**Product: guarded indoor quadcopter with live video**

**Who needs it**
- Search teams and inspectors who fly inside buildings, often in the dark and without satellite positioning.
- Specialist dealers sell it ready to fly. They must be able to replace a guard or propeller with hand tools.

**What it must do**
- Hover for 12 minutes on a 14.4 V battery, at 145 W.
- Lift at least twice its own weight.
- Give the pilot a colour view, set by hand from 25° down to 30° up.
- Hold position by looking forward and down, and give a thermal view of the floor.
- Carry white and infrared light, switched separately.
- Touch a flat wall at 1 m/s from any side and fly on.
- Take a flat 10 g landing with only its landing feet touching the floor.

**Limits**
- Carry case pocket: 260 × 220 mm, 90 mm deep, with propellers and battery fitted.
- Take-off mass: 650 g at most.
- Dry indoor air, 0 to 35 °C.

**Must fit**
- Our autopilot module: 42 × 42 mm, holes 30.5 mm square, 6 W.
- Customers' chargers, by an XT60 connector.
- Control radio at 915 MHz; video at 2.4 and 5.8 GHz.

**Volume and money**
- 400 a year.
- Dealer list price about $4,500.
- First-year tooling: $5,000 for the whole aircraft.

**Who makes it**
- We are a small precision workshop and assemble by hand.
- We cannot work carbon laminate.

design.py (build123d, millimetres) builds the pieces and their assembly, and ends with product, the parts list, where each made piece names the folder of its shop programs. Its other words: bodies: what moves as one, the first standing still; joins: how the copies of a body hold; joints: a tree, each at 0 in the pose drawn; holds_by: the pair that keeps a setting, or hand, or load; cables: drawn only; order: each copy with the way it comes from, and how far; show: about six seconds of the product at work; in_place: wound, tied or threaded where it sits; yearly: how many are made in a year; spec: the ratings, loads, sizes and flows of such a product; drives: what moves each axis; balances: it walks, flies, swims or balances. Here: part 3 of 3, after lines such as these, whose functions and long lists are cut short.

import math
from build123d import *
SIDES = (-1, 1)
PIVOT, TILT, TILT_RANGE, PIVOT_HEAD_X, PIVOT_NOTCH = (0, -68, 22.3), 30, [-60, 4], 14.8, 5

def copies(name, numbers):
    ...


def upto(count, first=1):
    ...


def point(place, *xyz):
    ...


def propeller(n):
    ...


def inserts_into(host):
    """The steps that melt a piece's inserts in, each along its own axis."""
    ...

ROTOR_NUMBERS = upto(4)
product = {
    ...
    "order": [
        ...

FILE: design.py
        {"group": "nose", "steps": [
            {"put": ["Nose cage-1"]},
            *inserts_into("Nose cage-1"),
            {"put": ["Thermal camera-1"], "from": [0, 0, 1], "travel": 25},
            {"put": copies("Board screw", (1, 2)), "from": [0, 0, 1], "travel": 10},
            {"put": ["@pilot camera"], "from": point(Rot(90 - TILT, 0, 0), 0, 0, 1), "travel": 20},
            *[{"put": [f"{name}-{n}"], "from": [s, 0, 0], "travel": 16} for n, s in enumerate(SIDES, 1) for name in ("Friction washer", "Pivot screw")],
            {"put": ["Lamp driver-1"], "from": [0, 1, 0], "travel": 15},
            {"put": copies("Board screw", (3, 4)), "from": [0, 1, 0], "travel": 10}]},
        {"put": ["@nose"], "from": [0, 0, -1], "travel": 32},
        # The lamp driver's three leads are plugged in before the downward camera goes in behind it
        {"put": ["Navigation camera-2", "Navigation lens-2"], "from": [0, 0, -1], "travel": 25},
        {"put": copies("Board screw", (5, 6)), "from": [0, 0, -1], "travel": 22},
        {"group": "tail", "steps": [
            {"put": ["Tail mount-1"]},
            *inserts_into("Tail mount-1"),
            {"put": ["Receiver-1"], "from": [0, 0, 1], "travel": 15},
            {"put": ["Dipole-1"], "from": [0, 0, 1], "travel": 35},
            {"put": ["Dipole-2"], "from": [0, 1, 0], "travel": 8},
            {"put": copies("Cable tie", upto(2)), "in_place": "tied"}]},
        {"put": ["@tail"], "from": [0, 0, -1], "travel": 60},
        {"put": copies("Plug", upto(7, 3)), "from": [0, 0, -1], "travel": 12},
        {"put": ["Belly cover-1"], "from": [0, 0, -1], "travel": 25},
        {"put": copies("Belly screw", upto(4)), "from": [0, 0, -1], "travel": 10},
        {"put": copies("Guard half", upto(2)), "from": [0, 0, -1], "travel": 15},
        {"put": copies("Guard screw", upto(14)), "from": [0, 0, -1], "travel": 15},
        {"put": [propeller(n) for n in ROTOR_NUMBERS], "from": [0, 0, -1], "travel": 22},
        {"put": copies("Propeller nut", upto(4)), "from": [0, 0, -1], "travel": 12},
        {"put": ["Battery wrap-1", "Battery cells-1", *copies("Battery foam", upto(2))], "from": [0, 0, 1], "travel": 30},
        # The buckle comes sewn into the strap, and both go on together
        {"put": ["Buckle-1"], "from": [1, 0, 1], "travel": 20},
        {"put": ["Strap-1"], "in_place": "threaded"},
        {"put": ["Battery plug-1"], "from": [0, 0, 1], "travel": 15},
    ],
    "show": [
        {"move": {"camera tilt": -30}, "seconds": 1},
        {"light": True, "seconds": 0.5},
        {"move": {f"rotor {n}": 720 for n in ROTOR_NUMBERS}, "seconds": 1.5},
        {"move": {**{f"rotor {n}": 4320 for n in ROTOR_NUMBERS}, "camera tilt": 0}, "seconds": 3, "steady": True},
    ],
    "spec": {"grams": 608, "size": [236, 206, None], "volts": 14.4, "watts": 145, "run_hours": 0.2},
}
